**Background**

Laboratories that coat wafers and glass slides on a small spin coater hold the sample on its chuck by suction. They need a bench vacuum pump beside the coater. Oil-sealed pumps leave mist in the room and can foul the chuck line, so users ask for a small oil-free pump that runs from the wall socket.

**Goals**

- Free flow of at least 45 L/min.
- With the inlet closed, 150 mbar absolute or lower.
- No oil or grease in the air path.
- Wearing parts last 4,000 running hours. A technician changes them with hand tools, without opening the motor.
- 20,000 pumps a year, at a factory cost of about £45 each.

**Constraints**

- Supply: 220 V, 50 Hz, single phase, earthed, on a cord with a fused BS 1363 plug. Continuous duty.
- Room air at 5 to 40 °C, with traces of solvent vapour. A trap in the user's hose keeps liquid out.
- Inlet and outlet: female G1/4, side by side on the front. A 6 mm plastic tube must also connect directly, for an exhaust line.
- At most 240 mm long, 150 mm wide and 180 mm high, over everything except the cord. It stands on a bench.
- At most 5.5 kg without the cord, so that one person can move it with one hand.
- A 12 mm test finger must not reach moving or live parts.

The maker builds small pumps and motors. It has presses, machining, grinding, coil winding and assembly. Regular suppliers cover sheet metal, castings of all kinds, forgings, extrusions, powder metal, plastics, rubber, springs, surface treatment and catalogue parts.

---

**What the chuck asks of the cylinders**

1. *Swept volume.* A four-pole motor on 50 Hz turns at about 1,400 rpm under light load. If the cylinders fill to 75%, 45 L/min needs 45,000 / (1,400 × 0.75) = 43 cm³ a turn. I take two cylinders of 50 mm bore and 12 mm stroke: 23.6 cm³ each, 47 cm³ a turn.

2. *Load.* At 90 kPa below room pressure, room air pushes each piston up with 0.09 × 1,963 mm² = 177 N. With the 6 mm throw, one piston puts up to 1.06 N·m on the shaft.

3. *Dead space.* Air left above the piston expands again and sets the lowest pressure. For 150 mbar the dead space must stay below 17% of the swept volume, before any valve loss.

**Rocking pistons, one at each end of a slow motor**

4. *Piston or diaphragm.* A diaphragm has no rubbing seal. At 8 mm stroke, though, each would need 27 cm² of effective area, 58 mm across before its clamped rim, and would load its rod with 241 N. Heads and castings grow. A piston made in one piece with its rod needs no gudgeon pin. It tilts by asin(6 / 60.5) = 5.7°, which a flexible cup can follow.

5. *One cylinder or two.* A single 50 mm cylinder would need 22 mm of stroke and tilt by over 10°. A single 70 mm one would load its rod with 346 N. Two cylinders half a turn apart share the work.

6. *Where they stand.* With both at one end, the outer piston would hang 84 mm from the bearing: 14.8 N·m, or 87 MPa in a 12 mm shaft. With one at each end the lever is at most 18.6 mm: 3.3 N·m and 19 MPa.

7. *Speed.* A two-pole motor would halve the swept volume. At the same bore the dead space hardly shrinks, and 2.9 / (2.9 + 10.7) × 1,013 gives 216 mbar, which fails. With a smaller bore and the same stroke, the cup's rubbing speed doubles from 0.56 m/s. Four poles it is.

**A seal that runs dry**

8. The cup is PTFE, 0.8 mm thick, with its lip 0.3 mm a side larger than the bore. The lip points down, so room air presses it outward. It runs in a hard-anodised 6061 sleeve, which lifts out for service.

9. An A380 retainer clamps the cup. Its boss has 0.3 mm of take-up beneath it, so the screw's force goes through the cup alone: about 2 kN over 572 mm², or 3.5 MPa.

10. The retainer's tilted edge comes within 0.44 mm of the valve plate. A central recess takes the intake valve's screw. The dead space is about 2.9 cm³, 12 to 13% of the swept volume.

**One stack of parts under four screws**

11. Four M5 × 40 screws on 65 × 50 mm clamp head, valve plate and cylinder frame to the crankcase. The sleeve stands 0.05 mm proud of its frame, so the plate nips it. Eight screws open both cylinders from above.

12. Each head has an inlet and an outlet chamber. Two 13 mm tubes join the heads, so the cylinders work in parallel and both G1/4 ports sit on the front head. O-rings on the tubes, squeezed 23%, replace threaded joints.

13. Each cylinder has two 0.1 mm stainless reeds over 6.5 mm ports. Mean air speed in a port is 0.56 × 1,963 / 33.2 = 33 m/s.

**Turning the pistons**

14. Each eccentric has a 25 mm journal around a 10 mm shaft end. At 6 mm throw this leaves 1.5 mm of wall on the thin side. A 20 mm journal would cut into the bore. I use a 6005 as the rod bearing.

15. The C45 shaft has opposite flats at its ends, which set the pistons half a turn apart. The flats differ, 4 and 3.5 mm from the axis, so the two fans can't be swapped.

**The motor as the pump's backbone**

16. The stator core is clamped between two crankcases by four M5 tie bolts. Ground shoulders 39 mm apart set the crankcases' distance, and no separate motor housing is needed.

17. The motor has two windings and a 4 µF run capacitor. Brushes would wear and shed dust. The rotor cage is cast in A380: it slips more than pure aluminium but gives a stronger start, and it needs no second alloy.

**Heat and fingers**

18. An 84 mm fan at each end blows over rod, sleeve and windings. The blades run 12 mm behind the grille's face, and grille slots are at most 8.5 mm wide there. The crankcase's air slots are 2.7 mm.

19. Cord, capacitor and earth sit in a side box, so they can be changed without opening the motor.

**Making 20,000 a year**

- Heads, crankcases, valve plates, frames, rods, retainers: die-cast A380, machined only on faces, seats, holes and threads. This asks for draft, even walls and machining stock. It also keeps mass down.
- For the cost aim, one die makes both heads. One die makes both crankcases, with one exchangeable slide.
- Eccentrics: sintered, then reamed, cross-tapped and ground. Straight walls, few levels.
- Cores: stamped and stacked electrical steel. Reeds, keepers and stops: stamped stainless.
- Shaft, sleeves, tubes and cups: turned.
- Fans in PA6-GF30; guards, terminal box and lid in PC-ABS V0: injection moulded, with draft.
- Head seals: moulded silicone.

**Bought**

Bearings 6201 and 6005 (sealed), O-rings, screws, dowels, wave and lock washers, circlips, push-in fitting, port plug, capacitor, thermal protector, terminal strip, gland, cord with plug, rubber feet.

**Order of assembly**

1. Press rotor and main bearings on the shaft. Wind and lace the stator.
2. Fit the terminal box with its gland, strip and capacitor to the rear crankcase. Insert the stator, drawing its leads into the box, then the wave washer and rotor.
3. Close the front crankcase. Tighten the tie bolts with both decks on a flat plate, which lines up the cylinders.
4. Build the pistons on their eccentrics, slide them on, and tighten the set screws from below.
5. Add frames, sleeves and the finished valve plates.
6. Join the heads by their tubes, lower them together and tighten crosswise.
7. Add plug, fitting, fans, guards and feet. Connect cord and earth, and close the box.

**Check against the brief**

- Flow, 45 L/min: 47.1 × 1,400 × 0.75 = 49.5 L/min. The filling is an estimate; to be tested.
- Vacuum, 150 mbar: 2.9 / 26.5 × 1,013 = 111 mbar without valve losses, about 130 expected. To be tested.
- Oil-free air path: met; the bearings are sealed and lie outside it.
- 4,000 hours: to be tested. Access to cups, sleeves and reeds from above: met, eight screws. The main bearings can't be changed without opening the motor, so their grease life must be worked out.
- Supply and plug: met, three-core cord and BS 1363 plug; its 3 A fuse carries 160 / 220 = 0.73 A at unity power factor. Earth contact from the rear crankcase to the other castings: to be tested. Continuous duty at 5 to 40 °C: to be tested.
- Solvent vapour: not shown. Silicone head seals swell in many solvents, FKM O-rings in ketones and esters; the buyer must name the solvents, and the rubber be chosen to suit.
- Ports: met, two G1/4 on the front and a 6 mm push-in fitting.
- Size, 240 × 150 × 180 mm: met, 211 × 135 × 161 mm over gland, lid screws and fitting.
- Mass, 5.5 kg: met, 4.75 kg.
- Test finger: not fully shown. The 8.5 mm slots at most in the grille stop its body, but the reach of its tapered tip must be drawn against the blades, 12 mm behind, and that of the whole finger through the 12.5 mm opening above the guard's tongue. If it touches, the slots must narrow or the tongue rise.
- £45: not costed; the parts must be priced before release. The shared dies, the A380 cage and the absence of a motor housing serve it.

Trade-offs, some still open:

- The motor gives an estimated 0.4 N·m at rest against peaks of 1.06 N·m, so the pump starts only with its inlet vented. It needs a vent valve or a stronger start.
- There is no switch; it runs while plugged in.
- The G1/4 outlet and the 6 mm fitting share a chamber, so whoever pipes one must plug the other. Plugs for both must be added; the model has none yet.
- The intake reeds have no stop, only their own stiffness. Their bending stress must be worked out for 336 million strokes; if it is too high, a stop must be added.

design.py (build123d, millimetres) builds the pieces and their assembly, and ends with product, the parts list, where each made piece names the folder of its shop programs. Its other words: bodies: what moves as one, the first standing still; joins: how the copies of a body hold; joints: a tree, each at 0 in the pose drawn; after: joints that move first; loops: pins that close a linkage; cables: drawn only; order: each copy with the way it comes from, and how far; show: about six seconds of the product at work; along: threaded on before the wire is fixed; bends: pressed aside as the other moves; in_place: wound, tied or threaded where it sits; limbs: a latch, tab or flap that bends as part of its piece; yearly: how many are made in a year; spec: the ratings, loads, sizes and flows of such a product; harnesses: wires and cables with their ends, holds and runs, cut to length. Part 1 of 2:

FILE: design.py
import math
from functools import cache

from build123d import *


# Layout. Stations run along the shaft from the middle of the motor; heights count from the shaft.
AXIS_Z = 60  # shaft above the bench
CYLINDER = 57  # station of each cylinder
DECK = 56  # top of the crankcase
BORE, THROW = 50, 6
BLOCK_W, BLOCK_D, BLOCK_R = 77, 65, 6.5  # outline of head flange, valve plate and cylinder frame
SCREW_X, SCREW_Y = 32.5, 25
SCREWS = [(i * SCREW_X, j * SCREW_Y) for i, j in ((-1, -1), (1, -1), (1, 1), (-1, 1))]
M5_CLEAR, WASHER_T = 5.5, 1.6
TAP_DRILL, TAP_RUN = {3: 2.5, 4: 3.3, 5: 4.2}, 2.5
STOCK, WALL, DRAFT, CORE_DRAFT = 0.5, 3, 1.5, 2.5  # of the die castings

# Heads
FLANGE_T, HEAD_H, ROOF_T = 5, 21, 2.5
HEAD_X, HEAD_Y, SIDE_R, END_R, SCOOP_R = 35, 30.5, 150, 100, 6.3
DIVIDER, POST_D = 3.6, 11  # wall between inlet and outlet chamber
RIB_PITCH, RIB_W, RIB_H = 4.85, 2.2, 1.2
RIB_LENGTHS = (57.5, 56.5, 42.5, 54, 52.5, 38, 34)  # from the middle outward
PORT_X, PORT_Z, BOSS_D, BOSS_ROOT, BLEND = 13, 10.5, 20, 0.3, 1.5
END_FACE, SIDE_FACE = 35.5, 40  # faces of the bosses
END_CORE, SIDE_CORE, CORE_DEPTH = 11.2, 8, 6  # blind as cast, so that one die serves both heads
G14, G14_PITCH = 13.157, 1.337  # ISO 228 G1/4
G18, G18_PITCH = 9.728, 0.907  # ISO 228 G1/8
PORT_DEPTH, SOCKET_DEPTH = 13, 7
TUBE_D, TUBE_BORE = 13, 9
TUBE_L = 2 * (CYLINDER - END_FACE + SOCKET_DEPTH) - 1
TUBE_PLAY, TUBE_GROOVE, TUBE_GROOVE_W, TUBE_RING = 0.1, 10.7, 2, TUBE_L / 2 - 3
TUBE_CORD, SLEEVE_CORD = 1.5, 2  # of the O-rings

# Push-in fitting for 6 mm tube; lengths count from the port's face
FITTING_IN, FITTING_THREAD, FITTING_HEX, FITTING_AF = 6, 2, (3.5, 10), 13
RELEASE_D, RELEASE_T, FITTING_L = 10.5, 2, 13
HOSE_BORE, HOSE_IN, COLLET_D, COLLET_HEAD = 6.2, 16, 7.6, 6.5

# Valves
PLATE_T, VALVE_D = 4.5, 6.5
REED_T, REED_REACH, REED_HOLE, REED_TAIL = 0.1, 17, 3.1, 7.7
REED_SIDE = [(-REED_TAIL, 3.2, 3), (9, 3.2, 6), (13.5, 4.7, 4), (21.7, 4.7, 4.6)]  # x, y, corner radius
REED_OUTLINE = [(x, -y, r) for x, y, r in REED_SIDE] + REED_SIDE[::-1]
EXHAUST_SCREW = (15, REED_REACH / 2)
VALVE_SCREWS = [(0, 0), EXHAUST_SCREW]
VALVE_PORTS = [(-REED_REACH, 0), (EXHAUST_SCREW[0], -REED_REACH / 2)]
PIP, PIP_D, PIP_H, PIP_HOLE, PIP_DEPTH = 5, 2, 0.6, 2.1, 1  # on keeper and stop, behind the screw: it keys the reed to the plate
PIP_SEATS = [(PIP, 0, 0), (EXHAUST_SCREW[0], EXHAUST_SCREW[1] + PIP, PLATE_T)]
DOWEL, DOWEL_D, DOWEL_L, DOWEL_FIT = (28.5, 29.3), 2.5, 8, 0.02  # the head closes on its plate one way round only
DOWEL_CLEAR, DOWEL_DEPTH = 2.8, 3.8
KEEPER_W, KEEPER_T = 8, 1
KEEPER_SIDE = [(-REED_TAIL, KEEPER_W / 2, 3.8), (KEEPER_W / 2, KEEPER_W / 2, 1.5)]
KEEPER_OUTLINE = [(x, -y, r) for x, y, r in KEEPER_SIDE] + KEEPER_SIDE[::-1]
STOP_L, STOP_R, REED_LIFT = 16, 4, 8
GROOVE_W, GROOVE_DEPTH, SEAL_W, SEAL_H, SEAL_INSET, SEAL_EYE = 2.75, 1.5, 1.5, 1.95, 1.6, 4
GROOVE_DRAFT = 5
RING_GROOVE_D, RING_GROOVE_W, RING_GROOVE_DEPTH = 53.2, 2.6, 1.5  # the O-ring is stretched onto its inner wall, and stays in

# Cylinder
FRAME_H, LEDGE, WINDOW_W, GAP_W = 18.5, 8, 54, 41
SLEEVE_D, SLEEVE_SPIGOT, SLEEVE_L, SLEEVE_PLAY = 56, 53, 22, 0.15
NIP = 0.05  # the sleeve stands proud of its frame, so that the plate clamps it
SLEEVE_COLLAR = FRAME_H - LEDGE + NIP

# Piston
ROD_L, ROD_EYE, ROD_THREAD, PISTON_D, PISTON_T = 64, 55, 12, 45, 3.5
CUP_T, CUP_HOLE, CUP_HEEL, LIP_L, LIP_PRELOAD = 0.8, 36, 2, 3.5, 0.3
RETAINER_D, RETAINER_T, RETAINER_BOSS, RETAINER_BOSS_H = 48, 2.9, 26, 3.8
TAKE_UP = 0.3  # under the retainer's boss and spigot, so that its screw clamps the cup
STAKES, STAKE = 4, 0.5  # on each face of the rod's eye
RECESS_D, RECESS_DEPTH = 18, 2.4  # clears the intake valve's keeper and screw
SEAL_LINE = ROD_L - LIP_L
TILT = math.degrees(math.asin(THROW / SEAL_LINE))

# Drive
MAIN_BEARING, ROD_BEARING = (12, 32, 10), (25, 47, 12)  # 6201 and 6005: bore, outside, width
RING_FIT, EYE_FIT, ROTOR_FIT = 0.01, 0.055, 0.03  # interference; the rod's eye keeps some to 110 C
WAVE_H, FAN_WAVE_H = 1.6, 0.9  # wave washers as fitted
SHAFT_D, END_D, END_PLAY, SHAFT_END = 17, 10, 0.02, CYLINDER + 25
FLATS, FLAT_FROM = (4, 3.5), CYLINDER + 7  # front and rear differ, so that the fans can't be swapped
ECCENTRIC, JOURNAL_L, COLLAR_D, COLLAR_T = CYLINDER - 6.5, 12.5, 30, 1
ECCENTRIC_L, SET_SCREW, JOURNAL_LEAD = 21.5, 17.5, 0.4
WEIGHT_R, WEIGHT_T, WEIGHT_ANGLE = 37, 6, 160
FAN = ECCENTRIC + ECCENTRIC_L
FAN_D, FAN_L, FAN_HUB, FAN_RIM, BLADES, BLADE_ANGLE, BLADE_SPAN, BLADE_T = 84, 6, 15, 30, 10, 18, 24, 1.8
FAN_WEB, FAN_FACE = 2, FAN + FAN_L
CLIP, CLIP_GROOVE, CLIP_GROOVE_W = FAN_FACE + FAN_WAVE_H, 9.6, 1.1  # DIN 471

# Four-pole capacitor motor
STATOR_D, STATOR_PLAY, STATOR_BORE, STACK, AIR_GAP = 92, 0.04, 50, 40, 0.3
SLOTS, SLOT_IN, SLOT_OUT, SLOT_MOUTH, TOOTH = 16, 26.5, 40, 2.2, 4.6
CONDUCTORS, COIL_WIRE = 380, 0.4  # in each slot; with 4 uF, 0.4 N m at rest, 0.8 at most, 0.45 at 1320 rpm and 0.27 at 1400 (free flow)
SHOULDER, SHOULDER_R = 19.5, 44.3  # ground on the stack, whose length varies by a sheet: they set the crankcases' distance
COIL_GAP, COIL_END = 3, 36
PAPER_T, PAPER_W = 0.25, 14  # between the two phases
AUX_COIL = (26, 34)  # radii of the end turns
MAIN_COIL = (AUX_COIL[1] + PAPER_T, 42)
BARS, BAR_SLIT, SKEW, END_RING = 22, 1, 360 / SLOTS, (13.5, 24.2, 6.5)
BAR_SIDE = [(14.4, 0.55, 0.5), (23.9, 1.85, 1.1)]  # radius, half width, corner radius

BARREL_R, BARREL_DRAFT, BARREL_IN, MOUTH_R = 49, 1, 44.8, 45.8
RIM, WEB, CASE_END = SHOULDER - 3, 45, CYLINDER + 30  # stations of motor rim, bearing web and fan end
HUB_D, HUB_L, WEB_HOLE, WEB_WINDOW, WEB_WINDOW_R = 40, 12, 25, 11, 32
POST_W, POST_THREAD, POST_FOOT = 10, 12, 39
GUIDE_W, GUIDE_DEPTH = 4, 4.5  # ribs that centre the sleeve
BARREL_FLAT = 47.5  # height of the barrel under the cylinder, where the piston comes down
TIE_R, TIE_ANGLES, TIE_BOSS, TIE_THREAD = 54, (30, 150, 210, 330), 11, 13.5
FOOT_X, FOOT_H, FOOT_BOSS, FOOT_THREAD = 30, 10, 10, 11.5
SOLE = FOOT_H - AXIS_Z
VENT, VENTS, VENT_L, VENT_W, VENT_PITCH = 32.5, 4, 30, 2.7, 5  # too narrow for a test pin of 3

# Terminal box on the rear crankcase. Places in it count from the middle of its back: x toward the front, y up.
BOX_FACE, BOX_Y, BOX_STATION = 53, 12, 50
BOX_L, BOX_W, BOX_H, BOX_R, BOX_T = 92, 66, 24, 4, 2.5
EAR_AT, REST_AT, EARTH_AT, BOX_SCREWS = (24, -24), (24, 0), (-30, -20), [(-12, -22), (-12, 4)]
BOX_BOSS, BOX_THREAD, EARTH_H, LUG_T, LOCK_T = 10, 13, 3, 0.8, 0.5
SPOUT_AT, SPOUT_D, SPOUT_BORE, SPOUT_L = (11, -22), 10.2, 6.6, 10
STRIP_AT, POLES, POLE_PITCH, CLAMP_PITCH = (-12, -3, 9), 4, 8, 8.4
STRIP_W, STRIP_H, STRIP_BODY, STRIP_AXIS = 16.5, 13, 6.4, 3.4
GLAND_Y, GLAND_Z, GLAND_HOLE = 18, 11.5, 12.4
LID_SCREWS, LID_SKIRT, LID_ROOM = [(0, -29), (0, 29)], 3, 0.65
ON_CASE = Pos(BOX_FACE, BOX_Y, BOX_STATION) * Rot(Y=90)
ON_WALL = Pos(-BOX_L / 2, GLAND_Y) * Rot(Y=-91) * Pos(X=GLAND_Z)  # square to the drafted wall

# Fan guards
GUARD_R, GUARD_T, GUARD_W, GUARD_EYE = 49, 3, 72, 15.5
GUARD_IN, BACK_SLOTS = 2.5, ((10.5, 19.5), (21.5, 31.8), (33.8, 43.2))  # ribs behind the grille
EYE_FLOOR, LUG_R = 1.8, 38.7
GUARD_SLOTS = ((11, 18.5), (22.5, 31), (34.5, 42))
SPOKE_W, UPRIGHT_W = 2.5, 4.5
TONGUE_W, TONGUE_H = 38, 6  # rises into the gap of the cylinder frame
GUARD_SCREW, GUARD_ANGLES, GUARD_CLEAR, GUARD_PILOT = CASE_END - 4, (150, 330), 3.2, 2.3
LABEL_L, LABEL_ANGLE, LABEL_T = 30, 100, 0.2

ON_BASE = (Align.CENTER, Align.CENTER, Align.MIN)
CUT = Mode.SUBTRACT


def polar(r, angle, z=0):
    return Vector(r * math.cos(math.radians(angle)), r * math.sin(math.radians(angle)), z)


def peg(at, along, d, length, draft=0, mode=Mode.ADD):
    """A round boss or hole that narrows by its draft."""
    with Locations(Plane(origin=at, z_dir=along).location):
        if draft:
            Cone(d / 2, d / 2 - length * math.tan(math.radians(draft)), length, align=ON_BASE, mode=mode)
        else:
            Cylinder(d / 2, length, align=ON_BASE, mode=mode)


def tapped(at, along, d, depth):
    """A blind metric thread, with its drilled run-out."""
    peg(at, along, d, depth, mode=CUT)
    peg(at, along, TAP_DRILL[d], depth + TAP_RUN, mode=CUT)


def outline(points):
    """A sketch through the corners (x, y) or (x, y, radius)."""
    with BuildSketch() as sketch:
        Polygon(*[p[:2] for p in points], align=None)
        for x, y, radius in (p for p in points if len(p) == 3):
            fillet(sketch.vertices().sort_by_distance((x, y))[0], radius)
    return sketch.sketch


def turned(*points, mode=Mode.ADD):
    """Revolves the section (r, z) about Z."""
    revolve((Plane.XZ * outline(points)).faces(), Axis.Z, mode=mode)


def drafted(face, height, angle):
    """The face extruded upward, its walls leaning in."""
    with BuildPart() as body:
        extrude(face, height)
        draft(body.faces().filter_by(Plane.XY, reverse=True), Plane(face), angle)
    return body.part


def pocket(face, depth, angle, radius):
    """Sinks the face along its normal, with draft and a rounded floor."""
    with BuildPart() as room:
        extrude(face, depth, taper=angle)
        fillet(room.faces().sort_by(Axis((0, 0, 0), face.normal_at()))[-1].edges(), radius)
    add(room.part, mode=CUT)


def sector(inner, outer, angle, turn=0):
    with BuildSketch() as sketch:
        Polygon((0, 0), *[polar(2 * outer, turn + k * angle / 2) for k in (-1, 0, 1)], align=None)
        Circle(outer, mode=Mode.INTERSECT)
        if inner:
            Circle(inner, mode=CUT)
    return sketch.sketch


def head_outline(inset):
    """The head's wall: four bowed sides, scooped out round the screws."""
    with BuildSketch() as sketch:
        Rectangle(BLOCK_W, BLOCK_D)
        for side in (-1, 1):
            with Locations((side * (SIDE_R - HEAD_X), 0)):
                Circle(SIDE_R - inset, mode=Mode.INTERSECT)
            with Locations((0, side * (END_R - HEAD_Y))):
                Circle(END_R - inset, mode=Mode.INTERSECT)
        with Locations(*SCREWS):
            Circle(SCOOP_R + inset, mode=CUT)
        fillet(sketch.vertices().filter_by(lambda v: abs(v.Y) > 1), 4 - inset if inset < WALL else 2)
    return sketch.sketch


def seal_band(width):
    """The head seal's plan: a loop under the wall, a bar under the divider and an eye round the valve screw."""
    with BuildSketch() as sketch:
        add(head_outline(SEAL_INSET - width / 2))
        add(head_outline(SEAL_INSET + width / 2), mode=CUT)
        Rectangle(width, 2 * (HEAD_Y - SEAL_INSET))
        Circle(SEAL_EYE + width / 2)
        Circle(SEAL_EYE - width / 2, mode=CUT)
    return sketch.sketch


def head_bosses():
    """Face, outward way, length beyond the flange and cored diameter of each of the six."""
    ends = [(Vector(i * PORT_X, j * END_FACE, PORT_Z), Vector(0, j, 0), END_FACE - BLOCK_D / 2 + BOSS_ROOT, END_CORE) for i in (-1, 1) for j in (-1, 1)]
    return ends + [(Vector(i * SIDE_FACE, 0, PORT_Z), Vector(i, 0, 0), SIDE_FACE - BLOCK_W / 2 + BOSS_ROOT, SIDE_CORE) for i in (-1, 1)]


def head_wall():
    """The body above the flange, with the arched roots of the bosses blended into it."""
    with BuildPart() as wall:
        add(drafted(head_outline(0).face(), HEAD_H + 2 * BLEND, CORE_DRAFT))
        for face, out, proud, core in head_bosses():
            with BuildSketch(Plane(face - out * proud, x_dir=Vector(0, 0, 1).cross(out), z_dir=out)):
                with BuildLine():
                    crown = CenterArc((0, 0), BOSS_D / 2, CORE_DRAFT, 180 - 2 * CORE_DRAFT)
                    Polyline(crown @ 1, crown @ 1 + polar(12, 270 - CORE_DRAFT), crown @ 0 + polar(12, 270 + CORE_DRAFT), crown @ 0)
                make_face()
            extrude(amount=-7)
        split(bisect_by=Plane.XY.offset(FLANGE_T / 2))
        fillet([edge for edge in wall.edges() if edge.is_interior], BLEND)
        split(bisect_by=Plane.XY.offset(HEAD_H), keep=Keep.BOTTOM)
    return wall.part


@cache
def head_casting():
    with BuildSketch(Plane.XY.offset(-STOCK)) as chambers:
        add(head_outline(WALL))
        Rectangle(DIVIDER, BLOCK_D, mode=CUT)
        Circle(POST_D / 2, mode=CUT)
        fillet(chambers.vertices().filter_by(lambda v: abs(v.X) < DIVIDER), 2)
    with BuildPart() as ribs:
        with BuildSketch(Plane.XY.offset(HEAD_H)):
            for k, length in enumerate(RIB_LENGTHS):
                with GridLocations((2 * k + 1) * RIB_PITCH, 0, 2, 1):
                    SlotOverall(length, RIB_W, rotation=90)
        extrude(amount=RIB_H, taper=8)
        fillet(ribs.edges().group_by(Axis.Z)[-1], 0.6)
    with BuildPart() as head:
        with BuildSketch(Plane.XY.offset(-STOCK)):
            RectangleRounded(BLOCK_W, BLOCK_D, BLOCK_R)
        extrude(amount=FLANGE_T + STOCK, taper=DRAFT)
        add(drafted(head_outline(0).face(), FLANGE_T + 2, CORE_DRAFT))
        fillet(head.edges().filter_by(Plane.XY).filter_by_position(Axis.Z, FLANGE_T - 0.1, FLANGE_T + 0.1), 0.8)
        add(head_wall())
        with BuildSketch(Plane.XY.offset(FLANGE_T - 2)):  # web between the end bosses
            Rectangle(PORT_X + 2, 2 * END_FACE - 2)
        extrude(amount=WALL)
        for face, out, proud, core in head_bosses():
            peg(face - out * proud, out, BOSS_D, proud, CORE_DRAFT)
            fillet(head.faces().sort_by_distance(face)[0].edges(), 0.6)
            peg(face, -out, core, CORE_DEPTH, 4, CUT)
        for chamber in chambers.sketch.faces():
            room = drafted(chamber, HEAD_H - ROOF_T + STOCK, CORE_DRAFT)
            add(room.fillet(0.8, room.edges().group_by(Axis.Z)[-1]), mode=CUT)
        add(ribs.part)
        with BuildSketch(Plane.XY.offset(HEAD_H)):
            with GridLocations(5 * RIB_PITCH, 0, 2, 1):
                Rectangle(2 * RIB_PITCH, 11)
            Rectangle(RIB_PITCH, 14)
            with Locations(*[(k * RIB_PITCH, end * (5.5 if k else 7)) for k in (-3, -2, 0, 2, 3) for end in (-1, 1)]):
                Circle(1.5, mode=CUT)  # the grooves between the ribs end round
            Circle(5)
        extrude(amount=RIB_H, taper=8)
        with BuildSketch(Plane.XY.offset(HEAD_H)):
            with Locations(Location((-2.5 * RIB_PITCH, -24.8)), Location((2.5 * RIB_PITCH, -24.8), 180)):
                Polygon((-0.8, -2.6), (0.8, -2.6), (0.8, 0.4), (1.6, 0.4), (0, 2.6), (-1.6, 0.4), (-0.8, 0.4), align=None)  # flow arrows
        extrude(amount=0.9)
        peg((0, 0, HEAD_H + RIB_H), (0, 0, -1), 5.2, 2, 8, CUT)
        peg((0, 0, -STOCK), (0, 0, 1), 5.2, HEAD_H - WALL, CORE_DRAFT, CUT)  # cored post
    return head.part


def make_head(front):
    """Tube sockets face the other head. Only the front head has its other bosses opened and tapped."""
    inward = 1 if front else -1
    with BuildPart() as head:
        add(head_casting())
        split(bisect_by=Plane.XY)
        for x, y in SCREWS:
            peg((x, y, 0), (0, 0, 1), M5_CLEAR, FLANGE_T, mode=CUT)
        peg(DOWEL, (0, 0, 1), DOWEL_CLEAR, DOWEL_DEPTH, mode=CUT)
        for side in (-1, 1):
            mouth = (side * PORT_X, inward * END_FACE, PORT_Z)
            peg(mouth, (0, -inward, 0), TUBE_D, SOCKET_DEPTH, mode=CUT)
            peg(mouth, (0, -inward, 0), TUBE_D + 1, 2, 30, CUT)  # lead-in for the O-ring
            peg(mouth, (0, -inward, 0), TUBE_BORE, PORT_DEPTH, mode=CUT)
            if front:
                peg((side * PORT_X, -END_FACE, PORT_Z), (0, 1, 0), G14, PORT_DEPTH, mode=CUT)
                peg((side * SIDE_FACE, 0, PORT_Z), (-side, 0, 0), G18, PORT_DEPTH, mode=CUT)
    return head.part


def make_front_head():
    return make_head(front=True)


def make_rear_head():
    return make_head(front=False)


def tube_profile():
    """Half of the tube's outside, from its end to the middle."""
    r, end, near, far = (TUBE_D - TUBE_PLAY) / 2, TUBE_L / 2, TUBE_RING + TUBE_GROOVE_W / 2, TUBE_RING - TUBE_GROOVE_W / 2
    return [(r - 0.3, end), (r, end - 0.5), (r, near), (TUBE_GROOVE / 2, near), (TUBE_GROOVE / 2, far), (r, far),
            (r, end - SOCKET_DEPTH + 1), (TUBE_D / 2, end - SOCKET_DEPTH + 0.5)]


def make_transfer_tube():
    half = [(TUBE_BORE / 2, TUBE_L / 2), *tube_profile()]
    with BuildPart() as tube:
        turned(*[(r, -z) for r, z in half], *half[::-1])
    return tube.part


@cache
def plate_casting():
    with BuildPart() as plate:
        with BuildSketch(Plane.XY.offset(-STOCK)):
            RectangleRounded(BLOCK_W, BLOCK_D, BLOCK_R)
        extrude(amount=PLATE_T + 2 * STOCK, taper=CORE_DRAFT)
        pocket(-(Pos(Z=PLATE_T + STOCK) * seal_band(GROOVE_W).face()), GROOVE_DEPTH + STOCK, GROOVE_DRAFT, 0.5)
        inner, outer = (RING_GROOVE_D - RING_GROOVE_W) / 2, (RING_GROOVE_D + RING_GROOVE_W) / 2
        turned((inner - 0.1, -STOCK), (outer + 0.1, -STOCK), (outer, RING_GROOVE_DEPTH, 0.5), (inner, RING_GROOVE_DEPTH, 0.5), mode=CUT)
    return plate.part


def make_valve_plate():
    with BuildPart() as plate:
        add(plate_casting())
        Box(2 * BLOCK_W, 2 * BLOCK_D, PLATE_T, align=ON_BASE, mode=Mode.INTERSECT)
        for places, d in ((SCREWS, M5_CLEAR), (VALVE_PORTS, VALVE_D), (VALVE_SCREWS, 3), ([DOWEL], DOWEL_D - DOWEL_FIT)):
            with Locations(*places):
                Hole(d / 2)
        with Locations(*PIP_SEATS):
            Cylinder(PIP_HOLE / 2, 2 * PIP_DEPTH, mode=CUT)
    return plate.part


def make_head_seal():
    with BuildPart() as seal:
        extrude(seal_band(SEAL_W), SEAL_H)
    return seal.part


def make_reed():
    with BuildPart() as reed:
        extrude(outline(REED_OUTLINE), REED_T)
        Hole(REED_HOLE / 2)
        with Locations((-PIP, 0)):
            Hole(PIP_HOLE / 2)
    return reed.part


def half_shear(at):
    peg(at, (0, 0, -1), PIP_D, PIP_H)
    peg((*at, KEEPER_T), (0, 0, -1), PIP_D, PIP_H, mode=CUT)


def make_reed_keeper():
    with BuildPart() as keeper:
        extrude(outline(KEEPER_OUTLINE), KEEPER_T)
        Hole(REED_HOLE / 2)
        half_shear((-PIP, 0))
    return keeper.part


def make_reed_stop():
    with BuildPart() as stop:
        with Locations((0, KEEPER_W / 2)):
            Box(KEEPER_W, KEEPER_W / 2 + REED_TAIL, KEEPER_T, align=(Align.CENTER, Align.MAX, Align.MIN))
        root, bend = stop.faces().sort_by(Axis.Y)[-1], Axis((0, KEEPER_W / 2, KEEPER_T + STOP_R), (1, 0, 0))
        revolve(root, bend, REED_LIFT)
        extrude(root.rotate(bend, REED_LIFT), STOP_L)
        Hole(REED_HOLE / 2)
        half_shear((0, -PIP))
    return stop.part


@cache
def frame_casting():
    floor = Plane.XY.offset(LEDGE - WALL)
    with BuildPart() as frame:
        with BuildSketch(floor) as outside:
            RectangleRounded(BLOCK_W + 0.5, BLOCK_D + 0.5, BLOCK_R)
            with Locations((0, -BLOCK_D / 2)):  # the ledge ends round at the gap
                Rectangle(GAP_W - 0.4, 2 * WALL, mode=CUT)
            fillet(outside.vertices().group_by(Axis.Y)[0].filter_by(lambda v: abs(v.X) < GAP_W / 2), 2)
        with BuildSketch(floor) as inside:  # leaves a post at each screw
            Rectangle(BLOCK_W - 2 * WALL, 2 * SCREW_Y - 12)
            Rectangle(WINDOW_W + 1.5, BLOCK_D - 2 * WALL)
            fillet(inside.vertices(), 3)
        with BuildSketch(floor) as openings:  # cooling air rises round the sleeve
            with Locations((0, -BLOCK_D / 2)):
                Rectangle(GAP_W, BLOCK_D)
            Circle(SLEEVE_SPIGOT / 2 - STOCK)
        up, down = FRAME_H - LEDGE + WALL + STOCK, LEDGE - WALL + STOCK
        extrude(outside.sketch, up, taper=DRAFT)
        extrude(-outside.sketch.face(), down, taper=CORE_DRAFT)
        pocket(-(Pos(Z=up) * inside.sketch.face()), FRAME_H - LEDGE, CORE_DRAFT, 0.8)
        pocket(Pos(Z=-down) * inside.sketch.face(), down, 2 * CORE_DRAFT, 0.8)
        for face in (openings.face(), -openings.face()):
            add(drafted(floor * face, down, -CORE_DRAFT), mode=CUT)
        with BuildSketch(Plane.XZ):
            with Locations((0, FRAME_H + STOCK)):
                Trapezoid(WINDOW_W, FRAME_H - LEDGE, 90 - CORE_DRAFT, rotation=180, align=(Align.CENTER, Align.MIN))
        extrude(frame.pending_faces[-1], BLOCK_D, both=True, mode=CUT)
        for x, y in SCREWS:
            peg((x, y, LEDGE - WALL), (0, 0, 1), M5_CLEAR, up, -CORE_DRAFT, CUT)
            peg((x, y, LEDGE - WALL), (0, 0, -1), M5_CLEAR, down, -4, CUT)
    return frame.part


def make_cylinder_frame():
    with BuildPart() as frame:
        add(frame_casting())
        Box(2 * BLOCK_W, 2 * BLOCK_D, FRAME_H, align=ON_BASE, mode=Mode.INTERSECT)
        with Locations((0, 0, FRAME_H)):
            CounterBoreHole(SLEEVE_SPIGOT / 2, SLEEVE_D / 2 + 0.5, FRAME_H - LEDGE)  # seat of the sleeve
    return frame.part


def make_sleeve():
    """Its top face lies on z = 0."""
    bore, spigot, shoulder = BORE / 2, (SLEEVE_SPIGOT - SLEEVE_PLAY) / 2, -SLEEVE_COLLAR
    with BuildPart() as sleeve:
        turned((bore, 0), (bore, 1 - SLEEVE_L), (bore + 0.5, -SLEEVE_L), (spigot, -SLEEVE_L), (spigot, shoulder), (SLEEVE_D / 2, shoulder), (SLEEVE_D / 2, 0))
    return sleeve.part


def cup_profile():
    """From the hole along the top to the lip, and back along the underside."""
    lip, heel = BORE / 2 + LIP_PRELOAD, BORE / 2 - 0.6
    return [(CUP_HOLE / 2, CUP_T), (heel, CUP_T, CUP_HEEL), (lip, -LIP_L), (lip - CUP_T, -LIP_L), (heel - 0.65, 0, CUP_HEEL - CUP_T), (CUP_HOLE / 2, 0)]


def make_cup():
    """The lip points to the crankcase, so that room air presses it on the bore."""
    with BuildPart() as cup:
        turned(*cup_profile()[::-1])
    return cup.part


def retainer_land(stock=0):
    """The spigot that centres the cup, and the face that clamps it."""
    spigot = CUP_HOLE / 2 - 0.1
    return [(spigot - 0.1, TAKE_UP), (spigot, CUP_T - stock), (RETAINER_D / 2, CUP_T - stock)]


def make_retainer(stock=0):
    """It bears on the cup alone: 2 kN from the screw (3 N m) press the flange with 3.5 MPa, and the disc's spring follows the cup's creep."""
    top, boss, foot = CUP_T + RETAINER_T, RETAINER_BOSS / 2 - 0.1, TAKE_UP - RETAINER_BOSS_H
    seat = top - RECESS_DEPTH
    with BuildPart() as retainer:
        turned((2.7, foot), (boss - 0.2, foot), (boss, TAKE_UP, 0.4), *retainer_land(stock), (RETAINER_D / 2 - 0.15, top),
               (RECESS_D / 2, top), (6.4, seat, 0.5), (5.6, seat), (2.75, seat - 2.85))  # countersunk for ISO 10642 M5
    return retainer.part


@cache
def rod_casting():
    width = ROD_BEARING[2]
    with BuildPart() as piston:
        turned((0, -21), (4.5, -21), (5.5, -9.5, 2), (15, -7), (PISTON_D / 2, -PISTON_T), (PISTON_D / 2, STOCK), (0, STOCK))
    with BuildPart() as rod:
        peg((0, 0, 0), (0, 0, 1), ROD_EYE, width / 2, CORE_DRAFT)
        extrude(outline([(-11, 20), (11, 20), (7, ROD_L - 4), (-7, ROD_L - 4)]), 4, taper=CORE_DRAFT)
        pocket(-(Pos(Z=4) * outline([(-7, 29, 2), (7, 29, 2), (5.7, 42, 2), (-5.7, 42, 2)]).face()), 2.5, 8, 1)
        peg((0, 0, width / 2), (0, 0, -1), ROD_BEARING[1] - STOCK, width / 2, 2, CUT)
        mirror(about=Plane.XY)
        add(Pos(Y=ROD_L) * Rot(X=-90) * piston.part)
        peg((0, ROD_L + STOCK, 0), (0, -1, 0), RETAINER_BOSS - 2 * STOCK, RETAINER_BOSS_H, 6, CUT)
        peg((0, ROD_L - 2, 0), (0, -1, 0), 3.9, 11, 3, CUT)
    return rod.part


def rod_blank():
    with BuildPart() as rod:
        add(rod_casting())
        peg((0, ROD_L, 0), (0, 1, 0), BORE, 2 * STOCK, mode=CUT)
        peg((0, ROD_L, 0), (0, -1, 0), RETAINER_BOSS, RETAINER_BOSS_H, mode=CUT)
        tapped((0, ROD_L - RETAINER_BOSS_H, 0), (0, -1, 0), 5, ROD_THREAD)
        Hole((ROD_BEARING[1] - EYE_FIT) / 2)
    return rod.part


def make_rod():
    """The eye is shrunk over its bearing, and staked into the ring's chamfers."""
    bore, face = (ROD_BEARING[1] - EYE_FIT) / 2, ROD_BEARING[2] / 2
    lug = [(bore - STAKE, face), (bore, face - STAKE), (bore + 0.2, face - STAKE), (bore + 0.2, face)]
    dent = [(bore + STAKE, face), (bore + STAKE, face - STAKE), (bore + 2 * STAKE, face)]
    with BuildPart() as rod:
        add(rod_blank())
        for section, mode in ((lug, Mode.ADD), (dent, CUT)):
            mark = revolve((Plane.XZ * outline(section)).faces(), Axis.Z, 10, mode=Mode.PRIVATE)
            add([Rot(Y=flip) * Rot(Z=40 + k * 360 / STAKES) * mark for flip in (0, 180) for k in range(STAKES)], mode=mode)
    return rod.part


def eccentric_blank(stock=0, bore=END_D):
    with BuildPart() as eccentric:
        peg((THROW, 0, 0), (0, 0, 1), ROD_BEARING[0] + RING_FIT + 2 * stock, JOURNAL_L)
        peg((THROW, 0, JOURNAL_L), (0, 0, 1), COLLAR_D, ECCENTRIC_L - JOURNAL_L)
        with BuildSketch(Plane.XY.offset(JOURNAL_L + COLLAR_T)) as weight:
            add(sector(0, WEIGHT_R, WEIGHT_ANGLE, 180))
            fillet(weight.vertices().filter_by(lambda v: abs(v.Y) > 1), 3)
        extrude(amount=WEIGHT_T)
        Hole(bore / 2)
    return eccentric.part


def make_eccentric():
    with BuildPart() as eccentric:
        add(eccentric_blank())
        chamfer(eccentric.faces().sort_by(Axis.Z)[0].outer_wire().edges(), JOURNAL_LEAD)
        peg((0, 0, SET_SCREW), (1, 0, 0), 5, COLLAR_D, mode=CUT)
    return eccentric.part


def shaft_profile(shoulder):
    """One end of the shaft, from its tip to the shoulder of the main bearing."""
    end, seat, body = (END_D - END_PLAY) / 2, (MAIN_BEARING[0] + RING_FIT) / 2, (SHAFT_D + ROTOR_FIT) / 2
    return [(end - 0.5, SHAFT_END), (end, SHAFT_END - 0.5), (end, ECCENTRIC), (seat - 0.2, ECCENTRIC), (seat, ECCENTRIC - 0.6),
            (seat, shoulder), (body - 0.2, shoulder), (body, shoulder - 1)]


FRONT_SHOULDER = WEB - MAIN_BEARING[2]
REAR_SHOULDER = FRONT_SHOULDER - WAVE_H


def make_shaft():
    with BuildPart() as shaft:
        turned((0, -SHAFT_END), *[(r, -z) for r, z in shaft_profile(REAR_SHOULDER)], *shaft_profile(FRONT_SHOULDER)[::-1], (0, SHAFT_END))
        for end, flat in zip((Plane.XY, Plane.XY.rotated((0, 180, 0))), FLATS):  # opposite flats set the pistons half a turn apart
            with BuildSketch(end.offset(FLAT_FROM)):
                with Locations((flat + END_D / 2, 0)):
                    Rectangle(END_D, END_D)
            extrude(amount=SHAFT_END, mode=CUT)
            with BuildSketch(end.offset(CLIP)):
                Circle(END_D)
                Circle(CLIP_GROOVE / 2, mode=CUT)
            extrude(amount=CLIP_GROOVE_W, mode=CUT)
    return shaft.part


def make_fan(hand, flat):
    """The two hands both blow toward the motor. Narrow blades keep 12 mm behind the grille's face."""
    with BuildPart() as blade:
        extrude(sector(FAN_RIM / 2 - 1, FAN_D / 2, BLADE_SPAN), FAN_L / 2, both=True)
        Box(2 * FAN_D, FAN_D, BLADE_T, rotation=(hand * BLADE_ANGLE, 0, 0), mode=Mode.INTERSECT)
    hub, rim = FAN_HUB / 2, FAN_RIM / 2
    with BuildPart() as fan:
        turned((0, 0), (rim, 0), (rim - 0.05, 2.5), (rim - 1.8, 2.5), (rim - 1.9, FAN_WEB / 2, 0.6), (hub, FAN_WEB / 2, 0.6), (hub - 0.1, FAN_L / 2), (0, FAN_L / 2))
        with BuildSketch(Plane.XY.offset(FAN_L / 2)) as bore:
            Circle(END_D / 2 + 0.1)
            with Locations((flat + 0.1 + END_D / 2, 0)):
                Rectangle(END_D, END_D, mode=CUT)
        extrude(-bore.sketch.face(), FAN_L / 2, taper=0.6, mode=CUT)
        mirror(about=Plane.XY)
        with PolarLocations(0, BLADES):
            add(blade.part)
    return fan.part


def make_front_fan():
    return make_fan(-1, FLATS[0])


def make_rear_fan():
    return make_fan(1, FLATS[1])


def stator_slots():
    """The slots between parallel teeth, in turn round the bore."""
    with BuildSketch() as sketch:
        Circle(SLOT_OUT)
        Circle(SLOT_IN, mode=CUT)
        with PolarLocations(STATOR_D / 4, SLOTS):
            Rectangle(STATOR_D / 2, TOOTH, mode=CUT)
    return sorted(sketch.faces(), key=lambda f: math.atan2(f.center().Y, f.center().X))


def stator_stack(stock):
    with BuildPart() as core:
        with BuildSketch():
            Circle((STATOR_D - STATOR_PLAY) / 2 + stock)
            Circle(STATOR_BORE / 2, mode=CUT)
            add(stator_slots(), mode=CUT)
            with PolarLocations(SLOT_IN, SLOTS, 180 / SLOTS):
                Rectangle(5, SLOT_MOUTH, mode=CUT)
        extrude(amount=STACK / 2, both=True)
    return core.part


def stator_profile():
    half = [(SHOULDER_R, STACK / 2), (SHOULDER_R, SHOULDER), ((STATOR_D - STATOR_PLAY) / 2, SHOULDER)]
    return [(r, -z) for r, z in half] + half[::-1]


def make_stator_core():
    with BuildPart() as core:
        add(stator_stack(STOCK))
        turned((0, -STACK / 2), *stator_profile(), (0, STACK / 2), mode=Mode.INTERSECT)
    return core.part


def make_winding(phase, inner, outer):
    """One phase: every second pair of slots with their wedges, and its end turns as a plain ring at each side"""
    span, root, ring = 720 / SLOTS, STACK / 2 + 1, STACK / 2 + COIL_GAP
    with BuildPart() as winding:
        extrude([slot for k, slot in enumerate(stator_slots()) if k // 2 % 2 == phase], root, dir=(0, 0, 1))
        for pole in range(4):
            extrude(Pos(Z=root) * sector(inner, outer, span - 2, 90 * pole + (phase + 0.5) * span), ring - root)
        turned((inner, ring), (outer, ring), (outer, COIL_END, 1.5), (inner, COIL_END, 1.5))
        mirror(about=Plane.XY)
    return winding.part


def make_main_winding():
    return make_winding(0, *MAIN_COIL)


def make_auxiliary_winding():
    return make_winding(1, *AUX_COIL)


def make_phase_paper():
    with BuildPart() as paper:
        Cylinder(MAIN_COIL[0], PAPER_W, align=ON_BASE)
        Hole(AUX_COIL[1])
    return paper.part


@cache
def rotor_slots():
    """Deep slots between parallel teeth, slit open to the air gap and skewed by one stator slot."""
    with BuildSketch(Plane.XY.offset(-STACK / 2)) as section:
        add(outline([(x, -y, r) for x, y, r in BAR_SIDE] + BAR_SIDE[::-1]))
        with Locations((STATOR_BORE / 2, 0)):
            Rectangle(4, BAR_SLIT)
    return PolarLocations(0, BARS) * Solid.extrude_linear_with_rotation(section.sketch.face(), (0, 0, -STACK / 2), (0, 0, STACK), SKEW)


def make_rotor_core(stock=0):
    with BuildPart() as core:
        Cylinder(STATOR_BORE / 2 - AIR_GAP, STACK)
        Hole(SHAFT_D / 2 - stock)
        add(rotor_slots(), mode=CUT)
    return core.part


def end_rings():
    inner, outer, thick = END_RING
    with BuildPart() as rings:
        turned((inner, STACK / 2), (outer, STACK / 2), (outer - 0.2, STACK / 2 + thick), (inner + 0.4, STACK / 2 + thick))
        mirror(about=Plane.XY)
    return rings.part


def make_rotor_cage():
    with BuildPart() as cage:
        add(end_rings())
        add(rotor_slots())
        Cylinder(STATOR_BORE / 2 - AIR_GAP, 2 * STACK, mode=Mode.INTERSECT)
    return cage.part


def make_label():
    with BuildPart() as label:
        extrude(sector(STATOR_D / 2, STATOR_D / 2 + LABEL_T, LABEL_ANGLE, 90), LABEL_L / 2, both=True)
    return label.part


def barrel_rooms():
    """The rooms on the two sides of the bearing web."""
    with BuildPart() as rooms:
        turned((0, RIM), (BARREL_IN, RIM), (BARREL_IN - 0.35, VENT), (BARREL_IN - 0.8, WEB, 0.8),
               (HUB_D / 2, WEB, 1.5), (HUB_D / 2 - 0.5, WEB - HUB_L), (0, WEB - HUB_L))
        turned((0, WEB + WALL), (MOUTH_R - 1, WEB + WALL, 1), (MOUTH_R, CASE_END), (0, CASE_END))
    return rooms.part


def barrel_radius(station):
    return BARREL_R - abs(station - WEB) * math.tan(math.radians(BARREL_DRAFT))


def barrel_outside():
    return [(0, RIM), *[(barrel_radius(z), z) for z in (RIM, WEB, CASE_END)], (0, CASE_END)]


def tower_room():
    """The room under the cylinder, between the screw posts; it is open to the fan end, where the rod slides in."""
    with BuildPart() as roof:
        turned(*barrel_outside())
        split(bisect_by=Plane.XY.offset(WEB + WALL + 1.5), keep=Keep.BOTTOM)
        split(bisect_by=Plane.XZ.offset(-BARREL_FLAT))
    with BuildPart() as room:
        with BuildSketch(Plane((0, DECK + STOCK, CYLINDER), x_dir=(1, 0, 0), z_dir=(0, -1, 0))) as plan:
            Rectangle(BLOCK_W - 2 * WALL - 1, 2 * SCREW_Y - POST_W)
            with Locations((0, 5)):
                Rectangle(2 * SCREW_X - POST_W, BLOCK_D - 2 * WALL + 10)
            fillet(plan.vertices(), 3)
        extrude(amount=DECK / 2 + 3, taper=DRAFT)
        add(roof.part, mode=CUT)
        with BuildSketch(Plane((0, DECK + STOCK, CYLINDER), x_dir=(1, 0, 0), z_dir=(0, -1, 0))):  # a rib from each post to the sleeve
            for x, y in SCREWS:
                angle = math.degrees(math.atan2(y, x))
                with Locations(polar(SLEEVE_SPIGOT / 2 + 5, angle)):
                    SlotOverall(12, GUIDE_W, rotation=angle)
        extrude(amount=DECK / 2 + 3, taper=-DRAFT, mode=CUT)
    return room.part


def on_case(*at):
    """A place in the terminal box, in the crankcase's frame."""
    return (ON_CASE * Pos(*at)).position


def box_fixings():
    return [on_case(*at) for at in (*BOX_SCREWS, EAR_AT, (*EARTH_AT, EARTH_H))]


@cache
def crankcase_casting(rear):
    """Z is the shaft and Y is up. One die casts both: only its +X slide is changed, for vents or for the terminal box's bosses."""
    back, half = CYLINDER - BLOCK_D / 2, BLOCK_W / 2
    tower = [(half - 0.5, back), (half, WEB), (half - 0.8, CASE_END)]
    with BuildPart() as case:
        extrude(Plane.XZ * outline(tower + [(-x, z) for x, z in tower[::-1]]), DECK + STOCK, dir=(0, 1, 0))
        for x, y in SCREWS:  # each post is cored from above and at its foot
            peg((x, DECK + STOCK, CYLINDER + y), (0, -1, 0), 3.9, 11, 3, CUT)
            peg((x, POST_FOOT, CASE_END if y > 0 else back), (0, 0, -y), 6.5, POST_W - 2 * (y > 0), 4, CUT)
        turned(*barrel_outside())
        for angle in TIE_ANGLES:
            with BuildSketch(Plane(polar(TIE_R - 4, angle, WEB), x_dir=polar(1, angle), z_dir=(0, 0, -1))):
                SlotCenterToCenter(8, TIE_BOSS)
            extrude(amount=WEB - RIM, taper=BARREL_DRAFT)
            peg(polar(TIE_R, angle, RIM), (0, 0, 1), 3.9, 11, 3, CUT)
            peg(polar(TIE_R, angle, WEB), (0, 0, -1), 5, 10, 3, CUT)
        for x in (-FOOT_X, FOOT_X):
            peg((x, SOLE - STOCK, WEB), (0, 1, 0), FOOT_BOSS, 20)
        if rear:
            for place in (*box_fixings(), on_case(*REST_AT)):
                peg(place, (-1, 0, 0), BOX_BOSS, 16, -3)
        add(barrel_rooms(), mode=CUT)
        add(tower_room(), mode=CUT)
        seat = (MAIN_BEARING[1] - STOCK) / 2
        turned((0, WEB - HUB_L), (seat, WEB - HUB_L), (seat - 0.5, WEB - STOCK, 0.8), (0, WEB - STOCK), mode=CUT)
        peg((0, 0, WEB + WALL), (0, 0, -1), WEB_HOLE, WALL + STOCK, 3, CUT)
        for angle in range(0, 360, 30):  # air holes
            peg(polar(WEB_WINDOW_R, angle, WEB + WALL), (0, 0, -1), WEB_WINDOW, WALL, 6, CUT)
        for angle in (180, 270) if rear else (0, 180, 270):
            with BuildSketch(Plane(polar(BARREL_R, angle, VENT), x_dir=polar(1, angle + 90), z_dir=polar(-1, angle))):
                with GridLocations(0, VENT_PITCH, 1, VENTS):
                    SlotOverall(VENT_L, VENT_W)
            extrude(amount=11, taper=3, mode=CUT)
        peg((0, -BARREL_R, ECCENTRIC + SET_SCREW), (0, 1, 0), 6, 6, 4, CUT)  # for the set screw's key
        if rear:
            peg(on_case(*SPOUT_AT), (-1, 0, 0), SPOUT_D + 0.8, 13, 3, CUT)
    return case.part


def make_crankcase(rear):
    with BuildPart() as case:
        add(crankcase_casting(rear))
        split(bisect_by=Plane.XZ.offset(-DECK))
        split(bisect_by=Plane.XZ.offset(-SOLE), keep=Keep.BOTTOM)
        peg((0, 0, RIM), (0, 0, 1), STATOR_D, SHOULDER - RIM, mode=CUT)
        peg((0, 0, RIM), (0, 0, 1), MAIN_BEARING[1], WEB - RIM, mode=CUT)  # H7 seat of the 6201
        for station, d in ((RIM, STATOR_D), (WEB - HUB_L, MAIN_BEARING[1])):
            peg((0, 0, station), (0, 0, 1), d + 1, 2, 30, CUT)  # lead-ins
        peg((0, DECK, CYLINDER), (0, -1, 0), SLEEVE_SPIGOT, GUIDE_DEPTH, mode=CUT)
        for x, y in SCREWS:
            tapped((x, DECK, CYLINDER + y), (0, -1, 0), 5, POST_THREAD)
        for x in (-FOOT_X, FOOT_X):
            tapped((x, SOLE, WEB), (0, 1, 0), 4, FOOT_THREAD)
        for angle in TIE_ANGLES:
            if rear:
                tapped(polar(TIE_R, angle, RIM), (0, 0, 1), 5, TIE_THREAD)
            else:
                peg(polar(TIE_R, angle, RIM), (0, 0, 1), M5_CLEAR, WEB - RIM, mode=CUT)
        for angle in GUARD_ANGLES:
            peg(polar(BARREL_R, angle, GUARD_SCREW), polar(-1, angle), GUARD_CLEAR, 5, mode=CUT)
        if rear:
            for place in box_fixings():
                tapped(place, (-1, 0, 0), 4, BOX_THREAD)
    return case.part


def make_front_crankcase():
    return make_crankcase(rear=False)


def make_rear_crankcase():
    return make_crankcase(rear=True)


def grille_slots(rings, upright):
    with BuildSketch() as sketch:
        for inner, outer in rings[::-1]:
            Circle(outer)
            Circle(inner, mode=CUT)
        for angle in range(0, 180, 45):
            Rectangle(2 * GUARD_R, upright if angle == 90 else SPOKE_W, rotation=angle, mode=CUT)
    return sketch.sketch


def make_guard():
    spigot = MOUTH_R - 0.2
    with BuildPart() as guard:
        with BuildSketch() as plate:
            Circle(GUARD_R)
            Rectangle(GUARD_W, DECK - 0.3, align=(Align.CENTER, Align.MIN))
            Rectangle(TONGUE_W, DECK + TONGUE_H, align=(Align.CENTER, Align.MIN))
            fillet(plate.vertices().filter_by(lambda v: v.Y > 1 and (abs(v.X) > GAP_W / 2 or v.Y > DECK)), 3)
            fillet(plate.vertices().filter_by(lambda v: 1 < v.Y < DECK and abs(v.X) < GAP_W / 2), 1)
        extrude(amount=GUARD_T, taper=DRAFT)
        fillet(guard.edges().group_by(Axis.Z)[-1], 2)
        peg((0, 0, 0), (0, 0, -1), 2 * spigot, GUARD_IN, DRAFT)
        extrude(Pos(Z=GUARD_T) * Rot(X=180) * grille_slots(GUARD_SLOTS, UPRIGHT_W), GUARD_T, taper=DRAFT, mode=CUT)
        extrude(Pos(Z=-GUARD_IN) * grille_slots(BACK_SLOTS, SPOKE_W), GUARD_IN, taper=1, mode=CUT)
        peg((0, 0, GUARD_T), (0, 0, -1), GUARD_EYE, GUARD_T + GUARD_IN - EYE_FLOOR, DRAFT, CUT)  # its floor keeps fingers off the shaft
        for angle in GUARD_ANGLES:  # screw lugs
            extrude(-sector(LUG_R, spigot + 0.05, 9.5, angle).face(), CASE_END - GUARD_SCREW + 3, taper=1)
            peg(polar(MOUTH_R, angle, GUARD_SCREW - CASE_END), polar(-1, angle), GUARD_PILOT, MOUTH_R - LUG_R + 1, mode=CUT)
    return guard.part


def box_shape(inset, start, height):
    """The terminal box's plan, widening by 1 degree toward the lid."""
    with BuildPart() as shape:
        with BuildSketch(Plane.XY.offset(start)):
            RectangleRounded(BOX_L - 2 * inset, BOX_W - 2 * inset, BOX_R - inset)
        extrude(amount=height, taper=-1)
    return shape.part


def make_terminal_box():
    room = box_shape(BOX_T, BOX_T, BOX_H)
    with BuildPart() as box:
        add(box_shape(0, 0, BOX_H))
        fillet(box.edges().group_by(Axis.Z)[0], 2)
        add(room.fillet(0.5, room.edges().group_by(Axis.Z)[0]), mode=CUT)
        for at in LID_SCREWS:
            peg((*at, BOX_H), (0, 0, -1), 6.5, BOX_H - BOX_T, -0.7)
            peg((*at, BOX_H), (0, 0, -1), GUARD_PILOT, 9, mode=CUT)
            peg(at, (0, 0, 1), 3.8, BOX_H - 11, 1, CUT)
        for side in (-1, 1):  # ribbed bosses under the terminal strip
            top = Vector(STRIP_AT) + (side * POLE_PITCH, 0, 0)
            peg(top, (0, 0, -1), 5, top.Z - BOX_T, -1)
            with BuildSketch(Plane(top, x_dir=(0, 1, 0), z_dir=(0, 0, -1))):
                SlotOverall(STRIP_W, 1.8)
            extrude(amount=top.Z - BOX_T, taper=-1)
            peg(top, (0, 0, -1), 1.75, 7.6, mode=CUT)
        peg(SPOUT_AT, (0, 0, -1), SPOUT_D, SPOUT_L, 2)  # lines the motor leads' hole in the crankcase
        for at, d in ((SPOUT_AT, SPOUT_BORE), (EARTH_AT, BOX_BOSS + 1.2), (EAR_AT, 4.6), *[(at, 4.6) for at in BOX_SCREWS]):
            peg((*at, BOX_T), (0, 0, -1), d, BOX_T + SPOUT_L, 1, CUT)
        peg((-BOX_L / 2 - 0.5, GLAND_Y, GLAND_Z), (1, 0, 0), GLAND_HOLE, BOX_T + 1, 2, CUT)  # for the M12 gland
    return box.part


def make_box_lid():
    with BuildPart() as lid:
        add(box_shape(-BOX_T, 0, BOX_T + LID_SKIRT))
        fillet(lid.edges().group_by(Axis.Z)[0], 2)
        add(box_shape(-LID_ROOM, BOX_T, LID_SKIRT), mode=CUT)
        for at in LID_SCREWS:
            peg(at, (0, 0, 1), GUARD_CLEAR + 0.1, BOX_T, 1, CUT)
    return lid.part


# Bought parts

def hex_socket(z, across, depth):
    extrude(Pos(Z=z) * outline([tuple(polar(across / math.sqrt(3), a))[:2] for a in range(0, 360, 60)]), -depth, mode=CUT)


def make_screw(d, length, head_d, head_h, edge, key=0):
    """Cap, button and pan head screws; without a key they have a cross recess."""
    with BuildPart() as screw:
        turned((0, -length), (0.38 * d, -length), (d / 2, 0.12 * d - length), (d / 2, 0), (head_d / 2, 0), (head_d / 2, head_h, edge), (0, head_h))
        if key:
            hex_socket(head_h, key, 0.55 * head_h)
        else:
            with Locations((0, 0, head_h)):
                Box(d, d / 5, head_h, mode=CUT)
                Box(d / 5, d, head_h, mode=CUT)
    return screw.part


def make_retainer_screw():
    with BuildPart() as screw:
        turned((0, -16), (2, -16), (2.5, -15.5), (2.5, -3.1), (5.6, 0), (0, 0))
        hex_socket(0, 3, 2.2)
    return screw.part

def make_headless(d, length, key):
    """Set screw and pipe plug; the plug without its taper"""
    with BuildPart() as screw:
        turned((0, -length), (d / 2 - 0.6, -length), (d / 2, 0.6 - length), (d / 2, 0), (0, 0))
        hex_socket(0, key, 4)
    return screw.part


def make_bearing_ring(size, outer):
    bore, outside, width = size
    race = (bore + 0.32 * (outside - bore)) / 2
    with BuildPart() as ring:
        Cylinder(outside / 2 if outer else race, width, align=ON_BASE)
        if outer:
            chamfer(ring.edges().filter_by(GeomType.CIRCLE), STAKE)
        Hole(race + 0.3 if outer else bore / 2)
        with Locations((0, 0, width / 2)):
            Torus(race + 1.5, 2 - 0.03 * outer, mode=Mode.ADD if outer else CUT)
    return ring.part


def make_o_ring(bore, cord):
    with BuildPart() as ring:
        Torus((bore + cord) / 2, cord / 2)
    return ring.part


def make_dowel():
    with BuildPart() as dowel:
        Cylinder(DOWEL_D / 2, DOWEL_L, align=ON_BASE)
        chamfer(dowel.edges().filter_by(GeomType.CIRCLE), 0.25)
    return dowel.part


def make_spring_washer():
    with BuildPart() as washer:
        turned((2.6, 0), (4.4, 0), (4.4, WASHER_T), (2.6, WASHER_T))
        with Locations(Location((4, 0, WASHER_T / 2), (30, 0, 0))):
            Box(4, 0.3, 6, mode=CUT)
    return washer.part


def make_lock_washer():
    with BuildPart() as washer:
        with BuildSketch():
            Circle(4)
            Circle(2.15, mode=CUT)
            with PolarLocations(4, 8):
                Rectangle(2, 1.2, mode=CUT)
        extrude(amount=LOCK_T)
    return washer.part


def make_wave_washer(bore, outside, thickness, height):
    wave = (height - thickness) / 2
    rims = [Edge.make_spline([polar(r, a, wave + wave * math.cos(math.radians(3 * a))) for a in range(0, 360, 10)], periodic=True) for r in (bore / 2, outside / 2)]
    with BuildPart() as washer:
        extrude(Face.make_surface_from_curves(*rims), thickness, dir=(0, 0, 1))
    return washer.part


def make_circlip():
    with BuildPart() as clip:
        with BuildSketch():
            with Locations((-0.3, 0)):
                Circle(CLIP_GROOVE / 2 + 1.5)
            add(sector(0, 8.1, 56))
            Circle(CLIP_GROOVE / 2, mode=CUT)
            Rectangle(10, 2, align=(Align.MIN, Align.CENTER), mode=CUT)
            with Locations((6.4, -2.2), (6.4, 2.2)):
                Circle(0.75, mode=CUT)
        extrude(amount=1)
    return clip.part


def make_fitting():
    """Its hexagon drives an ISO 7 R1/8 thread tight in the port; drawn without the taper"""
    pipe, flat, corner, (start, end) = G18 / 2, FITTING_AF / 2 - 0.2, FITTING_AF / 2 + 1.2, FITTING_HEX
    with BuildPart() as body:
        turned((2.25, -FITTING_IN), (pipe - 0.6, -FITTING_IN), (pipe, 0.6 - FITTING_IN), (pipe, FITTING_THREAD), (5, FITTING_THREAD), (5, start),
               (flat, start), (corner, start + 0.8), (corner, end - 0.8), (flat, end), (2.25, end))
        with BuildSketch():
            RegularPolygon(FITTING_AF / 2, 6, major_radius=False, rotation=30)
        extrude(amount=end, both=True, mode=Mode.INTERSECT)
        with Locations((0, 0, FITTING_L)):
            CounterBoreHole(HOSE_BORE / 2, COLLET_D / 2, FITTING_L - start, HOSE_IN)
        peg((0, 0, start), (0, 0, 1), COLLET_D + 1, COLLET_HEAD - start, mode=CUT)
    return body.part


def make_release_ring():
    bore, stem, rim, foot, under = HOSE_BORE / 2, COLLET_D / 2 - 0.03, RELEASE_D / 2, FITTING_HEX[0] + 1, FITTING_L - RELEASE_T
    with BuildPart() as ring:
        turned((bore, foot), (stem, foot), (stem + 0.45, COLLET_HEAD), (stem, COLLET_HEAD), (stem, under),
               (rim, under, 0.6), (rim, FITTING_L, 1.2), (bore, FITTING_L))
    return ring.part


def make_foot():
    with BuildPart() as foot:
        turned((0, -FOOT_H), (6.3, -FOOT_H, 0.9), (7.5, 0), (6.5, 0), (6.5, -1.5), (0, -1.5))
    return foot.part


def make_foot_stud():
    with BuildPart() as stud:
        turned((0, -1.5), (6.5, -1.5), (6.5, 0), (2, 0), (2, 9.6), (1.6, 10), (0, 10))
    return stud.part


CAP_L, CAP_H, CAP_T, CAP_EAR, CAP_EAR_T = 47, 34, 20, 29.5, 2.5


def make_capacitor():
    with BuildPart() as case:
        Box(CAP_L, CAP_H, CAP_T, align=ON_BASE)
        fillet(case.edges().filter_by(Axis.Y), 1)
        with BuildSketch():
            with Locations((CAP_EAR - 1.5, 0)):
                RectangleRounded(13, 12, 4)
            with Locations((CAP_EAR, 0)):
                Circle(2.15, mode=CUT)
        extrude(amount=CAP_EAR_T)
    return case.part


PROTECTOR_L, PROTECTOR_T, PROTECTOR_R, PROTECTOR_ANGLE = 16, 3.6, 38, 105


def make_protector():
    with BuildPart() as can:
        Box(7, PROTECTOR_L, PROTECTOR_T, align=ON_BASE)
        fillet(can.edges().filter_by(Axis.Y), 1)
    return can.part


GLAND_L, MAINS_D, PLUG_W, PLUG_H, PLUG_L, PIN_PITCH = 22, 6.4, 49, 21, 42, 22.2


def make_gland():
    with BuildPart() as gland:
        turned((0, -8), (6, -8), (6, 5.5), (8.35, 5.5), (8.35, 16), (7.9, 18), (6, GLAND_L), (0, GLAND_L))
        with BuildSketch():
            RegularPolygon(7.5, 6, major_radius=False)
        extrude(amount=3.5)
        Hole(MAINS_D / 2)
    return gland.part


def make_gland_locknut():
    with BuildPart() as nut:
        with BuildSketch():
            RegularPolygon(8.5, 6, major_radius=False, rotation=30)
            Circle(6, mode=CUT)
        extrude(amount=-5)
    return nut.part


def make_terminal_strip():
    with BuildPart() as housing:
        Box(POLES * POLE_PITCH - 3, 5.1, 2.5, align=ON_BASE)
        with GridLocations(POLE_PITCH, 0, POLES, 1):
            Box(POLE_PITCH - 1, STRIP_W, STRIP_BODY, align=ON_BASE)
            with GridLocations(0, CLAMP_PITCH, 1, 2):
                Cylinder(3.05, STRIP_H, align=ON_BASE)
                peg((0, 0, STRIP_AXIS), (0, 0, 1), 3.5, STRIP_H, mode=CUT)
                peg((0, 0, STRIP_AXIS + 2.2), (0, 0, 1), 4.5, STRIP_H, mode=CUT)
            peg((0, -STRIP_W / 2, STRIP_AXIS), (0, 1, 0), 4.46, STRIP_W, mode=CUT)
        with GridLocations(POLE_PITCH, 0, POLES - 1, 1):
            Hole(1.35)
    return housing.part
